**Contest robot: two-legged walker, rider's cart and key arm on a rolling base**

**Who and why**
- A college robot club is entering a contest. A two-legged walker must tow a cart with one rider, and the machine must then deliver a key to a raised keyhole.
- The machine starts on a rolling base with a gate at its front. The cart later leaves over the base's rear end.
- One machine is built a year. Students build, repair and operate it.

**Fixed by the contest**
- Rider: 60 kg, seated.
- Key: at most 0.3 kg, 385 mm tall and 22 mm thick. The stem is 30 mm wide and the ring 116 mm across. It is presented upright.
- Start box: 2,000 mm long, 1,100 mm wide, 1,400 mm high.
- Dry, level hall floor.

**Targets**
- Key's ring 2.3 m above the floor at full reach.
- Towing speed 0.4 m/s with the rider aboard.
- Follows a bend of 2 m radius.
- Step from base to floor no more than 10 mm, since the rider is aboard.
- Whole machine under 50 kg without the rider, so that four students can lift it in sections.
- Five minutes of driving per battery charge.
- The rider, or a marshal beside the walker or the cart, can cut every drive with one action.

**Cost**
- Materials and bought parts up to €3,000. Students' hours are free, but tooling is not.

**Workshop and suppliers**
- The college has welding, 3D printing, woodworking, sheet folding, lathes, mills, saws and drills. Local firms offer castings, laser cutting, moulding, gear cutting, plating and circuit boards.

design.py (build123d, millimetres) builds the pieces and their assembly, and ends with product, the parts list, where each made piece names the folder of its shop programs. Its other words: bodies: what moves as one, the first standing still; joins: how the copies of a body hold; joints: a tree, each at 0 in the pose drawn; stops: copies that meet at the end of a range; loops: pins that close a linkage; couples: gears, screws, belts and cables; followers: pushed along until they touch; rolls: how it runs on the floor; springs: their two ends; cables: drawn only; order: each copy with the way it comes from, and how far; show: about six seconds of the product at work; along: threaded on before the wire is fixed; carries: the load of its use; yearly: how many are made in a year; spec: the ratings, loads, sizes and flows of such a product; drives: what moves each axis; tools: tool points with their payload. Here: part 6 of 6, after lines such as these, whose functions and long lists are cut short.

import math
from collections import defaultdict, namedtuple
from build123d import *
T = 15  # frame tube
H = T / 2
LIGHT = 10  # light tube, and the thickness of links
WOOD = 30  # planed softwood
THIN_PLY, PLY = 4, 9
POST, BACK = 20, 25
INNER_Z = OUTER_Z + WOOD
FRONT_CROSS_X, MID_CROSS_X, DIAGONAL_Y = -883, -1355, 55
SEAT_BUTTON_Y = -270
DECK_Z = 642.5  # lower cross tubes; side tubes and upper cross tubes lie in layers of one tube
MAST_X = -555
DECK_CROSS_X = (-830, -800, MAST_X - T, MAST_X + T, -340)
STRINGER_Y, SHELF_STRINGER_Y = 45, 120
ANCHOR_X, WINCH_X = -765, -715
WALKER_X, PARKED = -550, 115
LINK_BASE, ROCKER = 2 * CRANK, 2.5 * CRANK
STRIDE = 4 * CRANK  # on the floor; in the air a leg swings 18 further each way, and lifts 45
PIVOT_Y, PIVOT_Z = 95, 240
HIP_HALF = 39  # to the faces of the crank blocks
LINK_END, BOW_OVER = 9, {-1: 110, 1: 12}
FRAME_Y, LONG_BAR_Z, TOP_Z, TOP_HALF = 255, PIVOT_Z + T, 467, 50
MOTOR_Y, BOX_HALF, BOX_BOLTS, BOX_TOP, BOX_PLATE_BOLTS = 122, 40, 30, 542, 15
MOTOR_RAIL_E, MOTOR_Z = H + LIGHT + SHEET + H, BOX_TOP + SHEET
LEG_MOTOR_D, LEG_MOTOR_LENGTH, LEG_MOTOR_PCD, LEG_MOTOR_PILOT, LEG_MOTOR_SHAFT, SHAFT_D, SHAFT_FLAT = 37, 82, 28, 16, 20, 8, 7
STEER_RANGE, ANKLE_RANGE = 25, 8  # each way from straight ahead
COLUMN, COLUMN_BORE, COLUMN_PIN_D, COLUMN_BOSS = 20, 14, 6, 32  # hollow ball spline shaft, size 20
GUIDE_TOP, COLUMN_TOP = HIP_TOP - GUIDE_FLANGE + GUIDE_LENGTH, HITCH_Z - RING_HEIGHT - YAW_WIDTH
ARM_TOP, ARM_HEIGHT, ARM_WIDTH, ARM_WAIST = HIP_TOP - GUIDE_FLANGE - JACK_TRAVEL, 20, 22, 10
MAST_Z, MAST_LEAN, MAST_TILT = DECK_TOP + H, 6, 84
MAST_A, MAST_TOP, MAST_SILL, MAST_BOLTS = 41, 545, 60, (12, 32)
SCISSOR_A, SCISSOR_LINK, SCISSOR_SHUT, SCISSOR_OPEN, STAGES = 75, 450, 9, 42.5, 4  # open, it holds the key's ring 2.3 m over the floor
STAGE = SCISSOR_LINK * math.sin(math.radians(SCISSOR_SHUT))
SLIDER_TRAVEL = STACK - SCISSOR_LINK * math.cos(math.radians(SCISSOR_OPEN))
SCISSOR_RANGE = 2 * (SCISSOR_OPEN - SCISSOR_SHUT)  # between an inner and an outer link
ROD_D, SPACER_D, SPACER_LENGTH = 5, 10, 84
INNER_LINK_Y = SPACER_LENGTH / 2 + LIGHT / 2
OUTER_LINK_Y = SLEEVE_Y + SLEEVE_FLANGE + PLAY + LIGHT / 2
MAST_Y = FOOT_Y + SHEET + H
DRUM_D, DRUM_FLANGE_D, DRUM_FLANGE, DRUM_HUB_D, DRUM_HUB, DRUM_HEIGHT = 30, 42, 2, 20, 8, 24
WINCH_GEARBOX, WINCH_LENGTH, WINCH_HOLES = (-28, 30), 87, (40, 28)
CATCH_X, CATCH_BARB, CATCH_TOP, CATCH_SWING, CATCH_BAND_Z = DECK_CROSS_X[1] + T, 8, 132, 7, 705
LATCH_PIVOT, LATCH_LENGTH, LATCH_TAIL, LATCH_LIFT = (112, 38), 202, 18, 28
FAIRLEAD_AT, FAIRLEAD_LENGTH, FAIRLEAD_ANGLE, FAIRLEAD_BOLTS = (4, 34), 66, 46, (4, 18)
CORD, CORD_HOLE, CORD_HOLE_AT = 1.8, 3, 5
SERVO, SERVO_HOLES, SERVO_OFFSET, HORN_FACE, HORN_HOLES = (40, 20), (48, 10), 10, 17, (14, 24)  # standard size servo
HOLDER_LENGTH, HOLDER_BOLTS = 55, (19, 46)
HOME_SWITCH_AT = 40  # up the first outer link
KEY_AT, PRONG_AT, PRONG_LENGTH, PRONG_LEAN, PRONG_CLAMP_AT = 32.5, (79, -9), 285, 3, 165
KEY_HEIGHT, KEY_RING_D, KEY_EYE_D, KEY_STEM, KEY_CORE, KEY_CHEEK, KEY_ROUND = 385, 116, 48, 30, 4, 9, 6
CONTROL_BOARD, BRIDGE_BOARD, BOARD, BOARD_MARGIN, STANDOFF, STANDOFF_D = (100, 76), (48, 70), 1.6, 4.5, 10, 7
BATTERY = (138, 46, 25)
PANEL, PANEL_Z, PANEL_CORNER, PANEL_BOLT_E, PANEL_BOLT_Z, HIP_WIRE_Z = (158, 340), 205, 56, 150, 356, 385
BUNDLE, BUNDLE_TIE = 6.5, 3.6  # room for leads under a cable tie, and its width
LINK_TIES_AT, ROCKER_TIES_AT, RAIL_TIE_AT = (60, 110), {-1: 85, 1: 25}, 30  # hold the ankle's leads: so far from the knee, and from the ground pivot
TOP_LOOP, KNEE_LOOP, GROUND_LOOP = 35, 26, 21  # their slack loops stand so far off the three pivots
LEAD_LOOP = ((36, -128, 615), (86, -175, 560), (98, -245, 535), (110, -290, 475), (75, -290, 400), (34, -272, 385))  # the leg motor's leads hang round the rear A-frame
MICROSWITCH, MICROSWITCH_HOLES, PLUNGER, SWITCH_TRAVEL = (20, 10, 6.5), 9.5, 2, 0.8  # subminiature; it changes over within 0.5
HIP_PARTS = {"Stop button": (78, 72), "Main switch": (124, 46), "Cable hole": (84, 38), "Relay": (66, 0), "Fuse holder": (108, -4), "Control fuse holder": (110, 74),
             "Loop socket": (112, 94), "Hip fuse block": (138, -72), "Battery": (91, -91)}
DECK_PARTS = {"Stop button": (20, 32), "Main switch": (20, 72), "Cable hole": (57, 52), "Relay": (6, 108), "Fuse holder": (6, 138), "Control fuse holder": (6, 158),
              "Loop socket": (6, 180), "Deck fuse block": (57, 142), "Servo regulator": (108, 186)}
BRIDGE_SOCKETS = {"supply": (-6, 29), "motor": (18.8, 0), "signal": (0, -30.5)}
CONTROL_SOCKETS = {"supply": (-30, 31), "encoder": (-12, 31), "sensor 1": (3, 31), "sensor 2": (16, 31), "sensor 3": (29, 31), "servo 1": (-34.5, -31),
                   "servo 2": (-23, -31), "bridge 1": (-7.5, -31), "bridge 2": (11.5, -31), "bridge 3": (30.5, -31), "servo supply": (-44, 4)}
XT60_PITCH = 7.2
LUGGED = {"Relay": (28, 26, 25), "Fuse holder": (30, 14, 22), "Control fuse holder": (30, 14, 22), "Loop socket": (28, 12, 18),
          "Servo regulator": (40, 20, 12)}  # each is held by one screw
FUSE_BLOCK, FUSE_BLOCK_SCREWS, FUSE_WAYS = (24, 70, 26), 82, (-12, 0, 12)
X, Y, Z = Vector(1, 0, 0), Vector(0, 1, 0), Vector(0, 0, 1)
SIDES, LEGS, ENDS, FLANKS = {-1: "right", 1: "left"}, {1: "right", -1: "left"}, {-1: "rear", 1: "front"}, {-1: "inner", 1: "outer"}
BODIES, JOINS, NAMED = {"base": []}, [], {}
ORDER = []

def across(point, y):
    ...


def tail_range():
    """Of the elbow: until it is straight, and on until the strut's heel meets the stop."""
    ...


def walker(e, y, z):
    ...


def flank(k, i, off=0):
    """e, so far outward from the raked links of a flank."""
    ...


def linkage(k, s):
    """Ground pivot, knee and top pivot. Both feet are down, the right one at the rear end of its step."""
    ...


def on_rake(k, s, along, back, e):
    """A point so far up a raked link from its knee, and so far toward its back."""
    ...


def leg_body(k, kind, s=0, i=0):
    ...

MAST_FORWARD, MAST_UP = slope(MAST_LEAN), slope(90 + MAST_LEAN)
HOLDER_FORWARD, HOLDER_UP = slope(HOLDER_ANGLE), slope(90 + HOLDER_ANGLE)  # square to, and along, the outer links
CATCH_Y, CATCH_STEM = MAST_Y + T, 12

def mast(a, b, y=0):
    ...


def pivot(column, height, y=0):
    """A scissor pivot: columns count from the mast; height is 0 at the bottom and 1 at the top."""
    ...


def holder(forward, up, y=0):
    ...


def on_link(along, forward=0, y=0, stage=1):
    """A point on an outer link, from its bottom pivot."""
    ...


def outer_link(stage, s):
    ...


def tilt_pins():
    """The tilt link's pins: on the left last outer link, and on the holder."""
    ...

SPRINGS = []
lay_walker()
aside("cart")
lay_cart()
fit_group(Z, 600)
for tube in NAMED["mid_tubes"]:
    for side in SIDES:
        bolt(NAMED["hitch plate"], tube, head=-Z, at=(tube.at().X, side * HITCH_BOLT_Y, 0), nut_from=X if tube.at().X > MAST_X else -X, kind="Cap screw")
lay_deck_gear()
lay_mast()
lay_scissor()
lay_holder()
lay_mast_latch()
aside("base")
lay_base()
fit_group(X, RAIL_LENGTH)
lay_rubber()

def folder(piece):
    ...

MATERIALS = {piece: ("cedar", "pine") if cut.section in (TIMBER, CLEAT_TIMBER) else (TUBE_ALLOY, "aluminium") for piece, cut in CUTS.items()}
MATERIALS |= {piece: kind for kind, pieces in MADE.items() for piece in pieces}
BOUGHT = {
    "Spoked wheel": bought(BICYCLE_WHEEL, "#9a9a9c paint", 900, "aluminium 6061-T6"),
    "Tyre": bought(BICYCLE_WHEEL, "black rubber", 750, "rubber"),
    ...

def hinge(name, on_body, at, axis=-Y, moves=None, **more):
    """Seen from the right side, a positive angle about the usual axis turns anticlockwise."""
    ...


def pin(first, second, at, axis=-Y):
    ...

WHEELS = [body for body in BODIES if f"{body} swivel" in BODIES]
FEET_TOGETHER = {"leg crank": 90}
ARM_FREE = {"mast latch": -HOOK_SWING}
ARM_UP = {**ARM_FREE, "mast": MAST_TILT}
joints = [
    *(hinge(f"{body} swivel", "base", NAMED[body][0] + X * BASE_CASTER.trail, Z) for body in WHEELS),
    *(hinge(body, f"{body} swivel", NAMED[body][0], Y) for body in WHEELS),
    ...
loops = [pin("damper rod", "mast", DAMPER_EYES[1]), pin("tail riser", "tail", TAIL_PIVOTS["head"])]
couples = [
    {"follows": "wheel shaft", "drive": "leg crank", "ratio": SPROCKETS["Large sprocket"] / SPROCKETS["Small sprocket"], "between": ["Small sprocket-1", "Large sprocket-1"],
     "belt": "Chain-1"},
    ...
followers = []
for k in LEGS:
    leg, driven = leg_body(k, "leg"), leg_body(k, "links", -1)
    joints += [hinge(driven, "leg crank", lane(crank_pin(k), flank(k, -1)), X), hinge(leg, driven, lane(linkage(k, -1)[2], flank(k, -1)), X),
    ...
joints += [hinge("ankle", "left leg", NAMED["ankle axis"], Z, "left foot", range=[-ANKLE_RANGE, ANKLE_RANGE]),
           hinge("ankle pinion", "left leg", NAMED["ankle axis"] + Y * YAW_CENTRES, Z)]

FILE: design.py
for stage in range(1, STAGES + 1):
    ladder = f"inner links {stage}"
    driven = {"name": "scissor", "range": [0, SCISSOR_RANGE], "after": ARM_UP} if stage == STAGES else {}
    joints.append(hinge(ladder, outer_link(stage - 1, -1) if stage > 1 else "slider", pivot(stage - 1, 1)) | driven)
    if stage > 1:
        loops.append(pin(outer_link(stage - 1, 1), ladder, pivot(stage - 1, 1, OUTER_LINK_Y)))
    for s in SIDES:
        joints.append(hinge(outer_link(stage, s), f"inner links {stage - 1}" if stage > 1 else "mast", pivot(stage - 1, 0, s * OUTER_LINK_Y)))
        loops.append(pin(outer_link(stage, s), ladder, pivot(stage - 0.5, 0.5, s * OUTER_LINK_Y)))
joints += [hinge("holder", f"inner links {STAGES}", holder(0, 0)), hinge("tilt link", outer_link(STAGES, 1), across(tilt_pins()[0], INNER_LINK_Y)),
           hinge("key release", "holder", holder(*PRONG_AT), moves="prong", range=[-90, 0], after=ARM_UP)]
loops.append(pin("tilt link", "holder", across(tilt_pins()[1], INNER_LINK_Y)))
for (s, side), tube in zip(SIDES.items(), (1, 2)):
    joints += [hinge(f"stack latch {side}", outer_link(1, s), on_link(*LATCH_PIVOT, y=s * MAST_Y)),
               hinge(f"catch {side}", "cart", [CATCH_X, s * CATCH_Y, DECK_Z], -X * s, range=[0, CATCH_SWING])]
    # The trip cord is slack for the first quarter of the mast's fall, and then lifts the latch
    couples.append({"follows": f"stack latch {side}", "drive": "mast", "ratio": LATCH_LIFT / MAST_TILT, "cable": True})
    followers.append({"joint": f"catch {side}", "between": [NAMED["catch", s][0].name, f"Mast tube-{tube}"], "toward": -1})
for switch, striker in (("mast switch", "Mast tube-2"), ("home switch", "First outer link-2")):
    tip, slide = NAMED[switch, "plunger"]
    joints.append(slide)
    followers.append({"joint": switch, "between": [tip, striker], "toward": -1})

# Walker and cart each have a supply of their own, wired alike:
#   12.8 V, 55 A peak: 88 A pack, 70 A fuse, 100 A isolator, 80 A relay, fuse block; 6 mm2 leads with ring terminals.
#   12.8 V, switched: from the fuse block, one fuse and one pair of 3.5 mm2 leads to each load, on XT60 plugs. Every drive hangs on this rail.
#   12.8 V, 2 A: from the isolator, by a fuse of its own, to the control board and pole 1 of the loop socket.
#   5 V, 2 A: the control board's converter, for logic, radio and sensors only.
# One stop loop holds both relays in: the cart's pole 1, the seat's button, pole 2, the deck's button, pole 3; by the three-core hitch lead to the
#   walker's pole 2, its button, its poles 3 and 4 and its relay; back to the cart's pole 4 and its relay; the poles 5 are the return. Any button, the cart's
#   isolator or a pulled plug so cuts all drives of both. To run alone, either takes a plug that links 1 to 2 and 3 to 4.
# A five-core lead goes from the control board to each bridge, and brings back its current and the state of the switched rail. A bridge limits at 30 A.
#   In tow the cart's controller pulls the rail's core low and sets both inputs high, which opens all four switches; the winch's worm holds meanwhile.
# Walker: leg motor and jack motor (7 A, 20 A peak, 15 A fuses) on bridges 1 and 2, ankle motor (6 A, 15 A peak, 7.5 A fuse) on bridge 3, each by a red and
#   a black lead; jack encoder, four-core, to "encoder"; ankle potentiometer to "sensor 1", park sensor to "sensor 2", phase sensor to "sensor 3".
# Cart: winch and steering motors (6 A, 15 A peak, 7.5 A fuses) on bridges 1 and 2; winch encoder to "encoder"; the switches for scissor shut and mast down
#   to "sensor 1" and "sensor 2", steering potentiometer to "sensor 3". The winch homes on the first, and pays out only while the second is pressed.
#   5 V, 6 A, switched (5 A fuse): the servo regulator, to "servo supply"; latch servo to "servo 1"; key servo, along the scissor, to "servo 2" (2.5 A each, stalled).
RED, BLACK, GREY, WHITE = "#c0281e plastic", "black plastic", "#8c8c8c plastic", "white plastic"
MAIN, BRANCH, MOTOR_LEAD, THIN, MULTICORE = 4.4, 3.4, 2.8, 1.6, 2.6  # diameters
cables = []


class Loop(str):
    """The name of a body that a cable reaches by a slack loop: it bows freely from the end of one run to the start of the next."""


def cable(d, finish, body, *corners, bend=3.5):
    """A cable along straight runs, its corners rounded to so many diameters. A name among the corners changes the body."""
    bodies, points, bows = [], [], []
    for corner in corners:
        if isinstance(corner, str):
            body = corner
            if isinstance(corner, Loop):
                bows.append(len(points))
        else:
            bodies.append(body)
            points.append(Vector(corner))
    runs = [(end - start).normalized() for start, end in zip(points, points[1:])]
    through = [[bodies[0], points[0], runs[0]]]
    for k, (body, point, before, after) in enumerate(zip(bodies[1:], points[1:], runs, runs[1:]), 1):
        before, after = (after if k in bows else before), (before if k + 1 in bows else after)
        reach = bend * d * math.tan(math.radians(before.get_angle(after)) / 2)
        through += [[body, point - before * reach, before], [body, point + after * reach, after]][reach < 1e-3:]
    cables.append({"d": d, "finish": finish, "through": [*through, [bodies[-1], points[-1], runs[-1]]]})


def motor_leads(body, beside, bridge, level, *corners):
    """Red and black side by side, and from level down to the two poles of a bridge's motor socket."""
    for k, finish in ((1, RED), (-1, BLACK)):
        plug = socket(bridge, "motor") + bridge.frame.y_dir * k * XT60_PITCH / 2
        cable(MOTOR_LEAD, finish, body, *(point if isinstance(point, str) else Vector(point) + beside * k * 1.6 for point in corners), *down_to(plug, level, bridge.frame.z_dir))


def socket(circuit, name):
    return circuit.at(*(CONTROL_SOCKETS if circuit.piece == "Control board" else BRIDGE_SOCKETS)[name], BOARD)


def down_to(point, level, up=Z):
    """level: how far along up the cable comes from."""
    return point + up * (level - point.dot(up)), point


def up_from(point, level, up=Z):
    return down_to(point, level, up)[::-1]


def jumper(d, finish, body, start, end, level, up=Z):
    cable(d, finish, body, *up_from(start, level, up), *down_to(end, level, up))


def terminal(unit, x, y=0):
    return unit.at(x, y, (LUGGED.get(unit.piece) or FUSE_BLOCK)[2])


def pole(body, number):
    return terminal(NAMED[body, "Loop socket"], 5 + 5 * number)


def wire_supply(body, shelf, parts, block, plus, minus):
    """plus, minus: the battery's leads, as far as the room over the shelf."""
    relay, fuse, control_fuse, switch, button = (NAMED[body, piece] for piece in ("Relay", "Fuse holder", "Control fuse holder", "Main switch", "Stop button"))
    control, bridges, up, along = NAMED[body, "Control board"][0], NAMED[body, "Bridge board"], shelf.frame.z_dir, shelf.frame.x_dir
    hole = shelf.at(*parts["Cable hole"], PLY)
    low, mid, high, below = (*(hole.dot(up) + rise for rise in (38, 44, 50)), -PLY - 18)
    contact, common, coil_plus, coil_minus = (terminal(relay, x, y) for y in (-7, 7) for x in (12, 28))
    unfused, fused = (terminal(control_fuse, x) for x in (12, 30))

    def through_hole(d, tag, riser, end, level):
        cable(d, RED, body, tag, *down_to(hole + along * riser[0] + shelf.frame.y_dir * riser[1] + up * (level - hole.dot(up)), tag.dot(up), up), *down_to(end, level, up))

    cable(MAIN, RED, body, *plus, *down_to(terminal(fuse, 30), plus[-1].dot(up), up))
    toward = (hole - switch.at()).normalized()
    inlet, outlet = (switch.at(z=below) + toward * 11.3 + up.cross(toward) * k * 4 for k in (-1, 1))
    through_hole(MAIN, inlet, (3, 7), terminal(fuse, 12), mid)
    through_hole(MAIN, outlet, (3, -7), common, mid)
    through_hole(BRANCH, outlet, (-2, -7), unfused, high)
    jumper(MAIN, RED, body, contact, terminal(block, -6, -28), high + 5, up)
    cable(MAIN, BLACK, body, *minus, *down_to(terminal(block, 6, -28), minus[-1].dot(up), up))
    for k, number in ((-1, 2), (1, 3)):
        through_hole(THIN, button.at(z=below) + (hole - button.at()).normalized().rotate(Axis((0, 0, 0), up), 25 * k) * 7, (-7, k), pole(body, number), low)
    live, ground = (socket(control, "supply") + along * k * 1.25 for k in (1, -1))
    for finish, start, end in ((RED, fused, live), (RED, fused, pole(body, 1)), (RED, pole(body, 4), coil_plus),
                               *((BLACK, terminal(block, 6, y), end) for y, end in ((20, ground), (26, coil_minus), (32, pole(body, 5))))):
        jumper(THIN, finish, body, start, end, low, up)
    for k, (bridge, way) in enumerate(zip(bridges, FUSE_WAYS)):
        for side, finish, level in ((-1, RED, high), (1, BLACK, mid)):
            jumper(BRANCH, finish, body, terminal(block, 6 * side, way), socket(bridge, "supply") + along * side * XT60_PITCH / 2, level, up)
        jumper(MULTICORE, GREY, body, socket(control, f"bridge {k + 1}"), socket(bridge, "signal"), low - 4, up)
    return control, bridges


HIP_WIRE_Y = FRAME_Y + H + PLY + 36  # in front of the panel


def to_panel(k, j, aside_by=0):
    """Between the front posts, from above (j = 1) or below, through a tie, and out over the panel's top edge."""
    tie = NAMED["post ties", k][j] + Y * aside_by
    out = Vector(tie.X, tie.Y, HIP_WIRE_Z + j * (5 - aside_by))
    return [Vector(tie.X, tie.Y, BOX_TOP - T if j > 0 else LONG_BAR_Z + 2 * T), out, across(out, HIP_WIRE_Y)]


def wire_walker():
    battery = NAMED["hip", "Battery"]
    leads = [(end, end + X * 17, Vector(end.X + 17, battery.at().Y + 52 + 5 * k, end.Z)) for k in (0, 1) for end in [battery.at(BATTERY[0] / 2, -12 - 7 * k, 20)]]
    control, bridges = wire_supply("hip", NAMED["hip panel"], HIP_PARTS, NAMED["hip", "Hip fuse block"], *leads)
    plug = lambda name: down_to(socket(control, name), HIP_WIRE_Y, Y)
    can, tag_z, (first, second), e = LEG_MOTOR_D / 2 - 0.7, MOTOR_Z + 72, NAMED["brace ties"], HIP_HALF + LIGHT / 2
    motor_leads("hip", X - Z, bridges[0], HIP_WIRE_Y, walker(can, -MOTOR_Y, tag_z), *(walker(*spot) for spot in LEAD_LOOP), *first, *second[::-1],
                walker(second[0].X - WALKER_X, FRAME_Y - 5.5 * T, HIP_WIRE_Z), walker(H - 2, FRAME_Y - 2.5 * T, HIP_WIRE_Z), walker(H - 2, HIP_WIRE_Y, HIP_WIRE_Z))
    lead = NAMED["park sensor"].at(-20, 0, T)
    cable(MULTICORE, GREY, "hip", lead, lead + Y * 70, walker(e + 3, MOTOR_Y - BOX_HALF + 20, lead.Z), walker(e + 3, MOTOR_Y + BOX_HALF + 20, lead.Z), *to_panel(1, 1, -3), *plug("sensor 2"))
    motor_leads("hip", X, bridges[1], HIP_WIRE_Y, walker(0, MOTOR_Y + can, tag_z), walker(0, MOTOR_Y + BOX_HALF, tag_z), *to_panel(-1, 1, 2))
    cable(MULTICORE, GREY, "hip", walker(0, MOTOR_Y + can, tag_z - 8), walker(0, MOTOR_Y + BOX_HALF, tag_z - 8), *to_panel(-1, 1, -3), *plug("encoder"))
    lead = NAMED["phase sensor"].at(-20, 0, T)
    cable(MULTICORE, GREY, "hip", lead, lead + Y * 95, walker(H - 2, FRAME_Y - 2.5 * T, lead.Z), *to_panel(1, -1, 2), *plug("sensor 3"))

    def up_the_leg(start, off):
        """The ankle's leads are tied to post, raked link, rocker and hip rail, and pass round the outside of each pivot between these in a slack loop."""
        (low, high), rail, top = NAMED["leg ties"], NAMED["rail tie"], linkage(-1, 1)[2]
        tied, upper, lower = H + BUNDLE / 2, ROCKER_TIES_AT[-1], ROCKER_TIES_AT[1]
        link = lambda along, back: on_rake(-1, 1, along, back - off, flank(-1, -1, tied))
        rocker = lambda along, back, inward=0: NAMED["rocker", -1, -1, 1].at(LINK_END + along, back + off, inward)
        return [start, start + Z * 22, low - Z * 20 - Y * off, high + Z * 8 - Y * off, *(Vector(high.X, top.Y - 24 - off, top.Z + up) for up in (-2 * T, TOP_LOOP + off)),
                leg_body(-1, "links", 1), link(ROCKER + TOP_LOOP + off, BACK / 2), link(LINK_TIES_AT[0] - 8, BACK / 2), link(KNEE_LOOP, KNEE_LOOP),
                Loop(leg_body(-1, "rocker", 1, -1)), rocker(ROCKER - T, -KNEE_LOOP), rocker(upper + 6, -tied), rocker(upper - 8, -tied),
                rocker(upper - 19, -tied - 2, tied + 2), rocker(lower + 19, tied + 2, tied + 2), rocker(lower + 8, tied), rocker(lower - 6, tied),
                rocker(7 - GROUND_LOOP, tied + 4), rocker(-GROUND_LOOP, tied - 4),
                Loop("hip"), rail - Y * 4 - Z * off, rail + Y * 30 - Z * off, Vector(rail.X, 2 * PIVOT_Y + 10, PIVOT_Z - off),
                walker(3.5 - H, FRAME_Y - 2.5 * T, PIVOT_Z - off), *to_panel(-1, -1, 1.5 * off)]

    motor = NAMED["ankle"][0]
    motor_leads("left leg", X, bridges[2], HIP_WIRE_Y, *up_the_leg(motor.at(WINCH_LENGTH - 10, 0, -32.4), -1.3))
    cable(MULTICORE, GREY, "left leg", *up_the_leg(motor.at(0, 0, -34), 1.5), *plug("sensor 1"))


def wire_cart():
    battery, shelf, block = NAMED["cart", "Battery"], NAMED["deck shelf"], NAMED["cart", "Deck fuse block"]
    hole = shelf.at(*DECK_PARTS["Cable hole"], PLY)
    leads = [(end, Vector(end.X, hole.Y + 40, end.Z), Vector(hole.X + 45, hole.Y + 40, end.Z), *down_to(hole + Vector(7.5, k * 2.5, 62 + 4 * k), end.Z))
             for k in (-1, 1) for end in [battery.at(BATTERY[0] / 2, -k * 4, 12 - 3 * k)]]
    control, bridges = wire_supply("cart", shelf, DECK_PARTS, block, *leads)
    regulator = NAMED["cart", "Servo regulator"]
    for k, finish in ((-1, RED), (1, BLACK)):
        jumper(THIN, finish, "cart", terminal(block, 6 * k, FUSE_WAYS[2]), terminal(regulator, 10, 4 * k), hole.Z + 36)
        jumper(THIN, finish, "cart", terminal(regulator, 42, 4 * k), socket(control, "servo supply") + Y * k * 2, hole.Z + 40)
    side, over = SHELF_STRINGER_Y, hole.Z + 46  # where cables rise beside the shelf, clear of the falling mast
    end = Vector(WINCH_X + WINCH_LENGTH + 1, 0, DECK_Z)
    motor_leads("cart", X + Z * 0.5, bridges[0], over, end, end + X * 28, (end.X + 28, side, DECK_Z), (end.X + 28, side, over))
    cable(MULTICORE, GREY, "cart", end + Vector(-1, 8), end + Vector(14, 8), (end.X + 14, side, DECK_Z), (end.X + 14, side, over + 8), *down_to(socket(control, "encoder"), over + 8))
    lead, lane = NAMED["latch servo"][0].at(SERVO_OFFSET + SERVO[0] / 2, 0, -20), side - 25
    cable(MULTICORE, BLACK, "cart", lead, (lead.X - 20, lead.Y, DECK_Z), (lead.X - 20, lane - 30, DECK_Z), (DECK_CROSS_X[4] + 18, lane, DECK_Z + T), (MAST_X - 80, lane, DECK_Z + T),
          (MAST_X - 105, side, over - 10), *down_to(socket(control, "servo 1"), over - 10))
    lead = NAMED["hitch"][0].at(WINCH_LENGTH, 0, -H)
    motor_leads("cart", X + Z * 0.5, bridges[1], over + 4, lead, lead + X * 28, (lead.X + 28, lane - 30, lead.Z), (lead.X, lane - 8, DECK_Z + T), (MAST_X - 32, lane - 8, DECK_Z + T),
                (MAST_X - 32, side + 8, DECK_Z + T), (MAST_X - 32, side + 8, over + 4))
    lead = NAMED["hitch"][0].at(0, -20, -H)
    cable(MULTICORE, GREY, "cart", lead, (lead.X, lane - 20, lead.Z), (lead.X - 20, lane + 4, DECK_Z + T), (MAST_X - 65, lane + 4, DECK_Z + T),
          (MAST_X - 75, side, over + 12), *down_to(socket(control, "sensor 3"), over + 12))
    lead = NAMED["mast switch"].at(0, -MICROSWITCH[1] / 2, 3)
    cable(MULTICORE, GREY, "cart", lead, lead - Z * T, (lead.X, side + 12, lead.Z - T), (MAST_X - 115, side + 12, lead.Z - T), (MAST_X - 115, side + 12, over + 12),
          *down_to(socket(control, "sensor 2"), over + 12))

    def over_hinge(name, y, x):
        return *up_from(socket(control, name), over - 4), (x, side, over - 4), (x, side, MAST_Z + 3), (x, y, MAST_Z + 3), "mast", mast(0, 12, y)

    lead, y = NAMED["home switch"].at(0, -MICROSWITCH[1] / 2, 3), STRINGER_Y + H
    cable(MULTICORE, GREY, "cart", *over_hinge("sensor 1", y, MAST_X - 50), mast(MAST_A - 4, HOME_SWITCH_AT + 4, y), lead)
    y, zigzag = SPACER_LENGTH / 2 - 6, []
    for stage in range(1, STAGES + 1):
        foot, knee = pivot(stage - 1, 0, y) - MAST_UP * 10, pivot(stage - 0.5, 0.5, y) + MAST_UP * 10
        zigzag += [f"inner links {stage - 1}" if stage > 1 else "mast", foot - MAST_FORWARD * 10, foot + MAST_FORWARD * 10,
                   f"inner links {stage}", knee - MAST_FORWARD * 10, knee + MAST_FORWARD * 10]
    lead, lane = NAMED["key servo"][0].at(SERVO_OFFSET + SERVO[0] / 2, 0, -20), 19  # between the cradle and the holder's gusset
    cable(MULTICORE, WHITE, "cart", *over_hinge("servo 2", y, MAST_X - 45), *zigzag, holder(-30, 100, lane), holder(0, 12, lane),
          "holder", holder(HOLDER_BOLTS[1], 12, lane), holder(PRONG_AT[0] - 12, 50, lane), lead + HOLDER_UP * 29, lead)


def wire_stop_loop():
    """The seat button's lead, and the hitch lead, which runs down the hollow column and under the jack arm.

    From the arm's clips a slack loop rises to a clip high on the hip, so that lowering the hip brings the loop's ends together.
    """
    hole = NAMED["deck shelf"].at(*DECK_PARTS["Cable hole"], PLY)
    out_of_deck = lambda number, k, z: (*up_from(pole("cart", number), hole.Z + 34), *down_to(hole + Vector(-3 + k * 2, 4, z - hole.Z), hole.Z + 34))
    (left, right, post), (first, second, third), button = NAMED["seat ties"], NAMED["seat clips"], NAMED["seat button"]
    cable(MULTICORE, GREY, "cart", *out_of_deck(1.5, -1, left.Z), left + Y * 55, right - Y * 110, (post.X, right.Y - 150, right.Z), (post.X, post.Y, right.Z), post - Z * 70,
          (FRONT_CROSS_X, first.Y, first.Z), second - X * 60, (third.X, third.Y, INNER_Z + WOOD), third + Z * 60, (third.X, SEAT_BUTTON_Y, third.Z + 60),
          *down_to(button.at(z=-PLY - 20), third.Z + 60))
    over, bore, foot = DECK_Z + T, walker(0, (COLUMN_BORE + COLUMN_PIN_D) / 4, 0), ARM_TOP - ARM_HEIGHT - 12
    way, (arm_rear, _, shoe), under_tie = out_of_deck(4, 1, over), NAMED["hitch lead clips"], NAMED["post ties", 1][1] + Y * 2 - Z * 20
    cable(MULTICORE, GREY, "cart", *way, (MAST_X, way[-1].Y, over), (MAST_X, way[-1].Y - 25, DECK_Z), (MAST_X, STRINGER_Y, DECK_Z), bore + Z * DECK_Z, "column", bore + Z * COLUMN_TOP, bore + Z * foot,
          arm_rear - Y * 20, across(arm_rear, shoe.Y - T), Vector(shoe.X, shoe.Y, arm_rear.Z + T), "hip", shoe, shoe + Z * 20, walker(1, under_tie.Y, shoe.Z + 20),
          under_tie, across(under_tie, HIP_WIRE_Y), *down_to(pole("hip", 3.5), HIP_WIRE_Y, Y))


def rig_cords():
    """The winch cord runs under the mast's hinge and the scissor's bottom pivots, and is tied round the last; the trip cords wind on the hinge's spacer.

    While the mast is latched the winch cord is left 10 slack, which the fall takes up.
    """
    r, y, last = (SPACER_D + CORD) / 2 + 0.2, (DRUM_D + CORD) / 2, SCISSOR_A + STAGES * STAGE
    cable(CORD, WHITE, "winch drum", (WINCH_X, y, MAST_Z - r), "cart", (MAST_X, y, MAST_Z - r), "mast", mast(3, -r, y), f"inner links {STAGES}", mast(last + r + 0.1, -r, y),
          mast(last + r + 0.1, r + 0.1, y), mast(last - r, r + 0.1, y), mast(last - r, -r / 2, y), bend=r / CORD)
    for s, side in SIDES.items():
        arm, fairlead = NAMED["stack latch", s]
        eye, square_to = fairlead.at(FAIRLEAD_LENGTH), fairlead.frame.z_dir * 10
        y, tail = s * (STRINGER_Y - 6), arm.at(CORD_HOLE_AT, 0, -H)
        cable(CORD, WHITE, "cart", (MAST_X - T - H, y, MAST_Z - r), (MAST_X, y, MAST_Z - r), "mast", mast(3, -r, y), mast(SCISSOR_A + r / 2, -r, y), outer_link(1, s), eye - square_to,
              eye + square_to, f"stack latch {side}", tail - Z * 4, tail + Z * T, bend=1.5)


wire_walker()
wire_cart()
wire_stop_loop()
rig_cords()

product = {
    "name": "Ray x Run contest robot: biped walker, rider's cart, key arm and base",
    "yearly": 1,
    "pieces": {**{piece: {"folder": folder(piece), "material": material, "finish": finish} for piece, (material, finish) in MATERIALS.items()}, **BOUGHT},
    "bodies": BODIES,
    "joins": JOINS,
    "joints": joints,
    "loops": loops,
    "couples": couples,
    "followers": followers,
    "springs": SPRINGS,
    "stops": [
        {"joint": "cart", "at": 0, "between": [NAMED["gate_pad"], "Gate board-1"]},
        {"joint": "mast", "at": 0, "between": ["Holder floor-1", NAMED["arm_pad"]]},
        {"joint": "mast", "at": MAST_TILT, "between": ["Mast tube-1", "Rest pad-1"]},
        {"joint": "jack", "at": 0, "between": ["Hitch guide-1", "Column head-1"]},
        {"joint": "tail stay", "at": 0, "between": ["Tail root-2", NAMED["tail stop"].name]},
        {"joint": "tail stay", "at": tail_range(), "between": ["Tail strut-1", "Tail stop-1"]},
        {"joint": "slider", "at": 0, "between": ["Slider-2", NAMED["slider stops"][1].name]},
        {"joint": "slider", "at": SLIDER_TRAVEL, "between": ["Slider-2", NAMED["slider stops"][0].name]},
    ],
    "rolls": {"along": X, "wheels": [[body, NAMED[body][1]] for body in WHEELS]},
    "drives": [
        {"joint": "leg crank", "by": [copy.name for copy in NAMED["leg motor"]], "rated": 6, "peak": 12, "speed": 425},
        *({"joint": joint, "by": [copy.name for copy in NAMED[unit]], "rated": 10, "peak": 18, "speed": 90} for unit, joint in (("hitch", "steering"), ("ankle", "ankle"))),
        # Jack and winch have no brakes of their own; the screw and the worm lock themselves
        {"joint": "jack", "by": [copy.name for copy in NAMED["jack motor"]], "rated": 400, "peak": 550, "speed": 26, "brake": True},
        {"joint": "scissor", "by": [copy.name for copy in NAMED["winch"]], "rated": 45, "peak": 75, "speed": 19, "brake": True},
        {"joint": "mast latch", "by": [copy.name for copy in NAMED["latch servo"]], "rated": 0.8, "peak": 1.9, "speed": 300},
        {"joint": "key release", "by": [copy.name for copy in NAMED["key servo"]], "rated": 0.8, "peak": 1.9, "speed": 300},
    ],
    "tools": [{"on": "Holder floor-1", "at": holder(KEY_AT, KEY_HEIGHT / 2), "payload_kg": 0.3}],
    "carries": [{"on": ["Seat-1"], "newtons": 600}],
    "cables": cables,
    "order": ORDER,
    "show": [
        {"move": FEET_TOGETHER, "seconds": 0.5},
        {"move": {"steering": -90}, "seconds": 0.9},
        {"move": {"jack": PARKED}, "seconds": 0.8},
        {"move": {"leg crank": FEET_TOGETHER["leg crank"] + 360, "roll": 2 * STRIDE}, "seconds": 1.6, "steady": True},
        {"move": {"ankle": ANKLE_RANGE, "steering": -90 - ANKLE_RANGE, **ARM_FREE}, "seconds": 0.6},
        {"move": {"mast": MAST_TILT}, "seconds": 1},
        {"move": {"scissor": SCISSOR_RANGE, "mast": MAST_TILT}, "seconds": 1.6},
        {"move": {"key release": -90}, "seconds": 0.4},
    ],
    "spec": {"grams": 39000, "volts": 12.8},
}
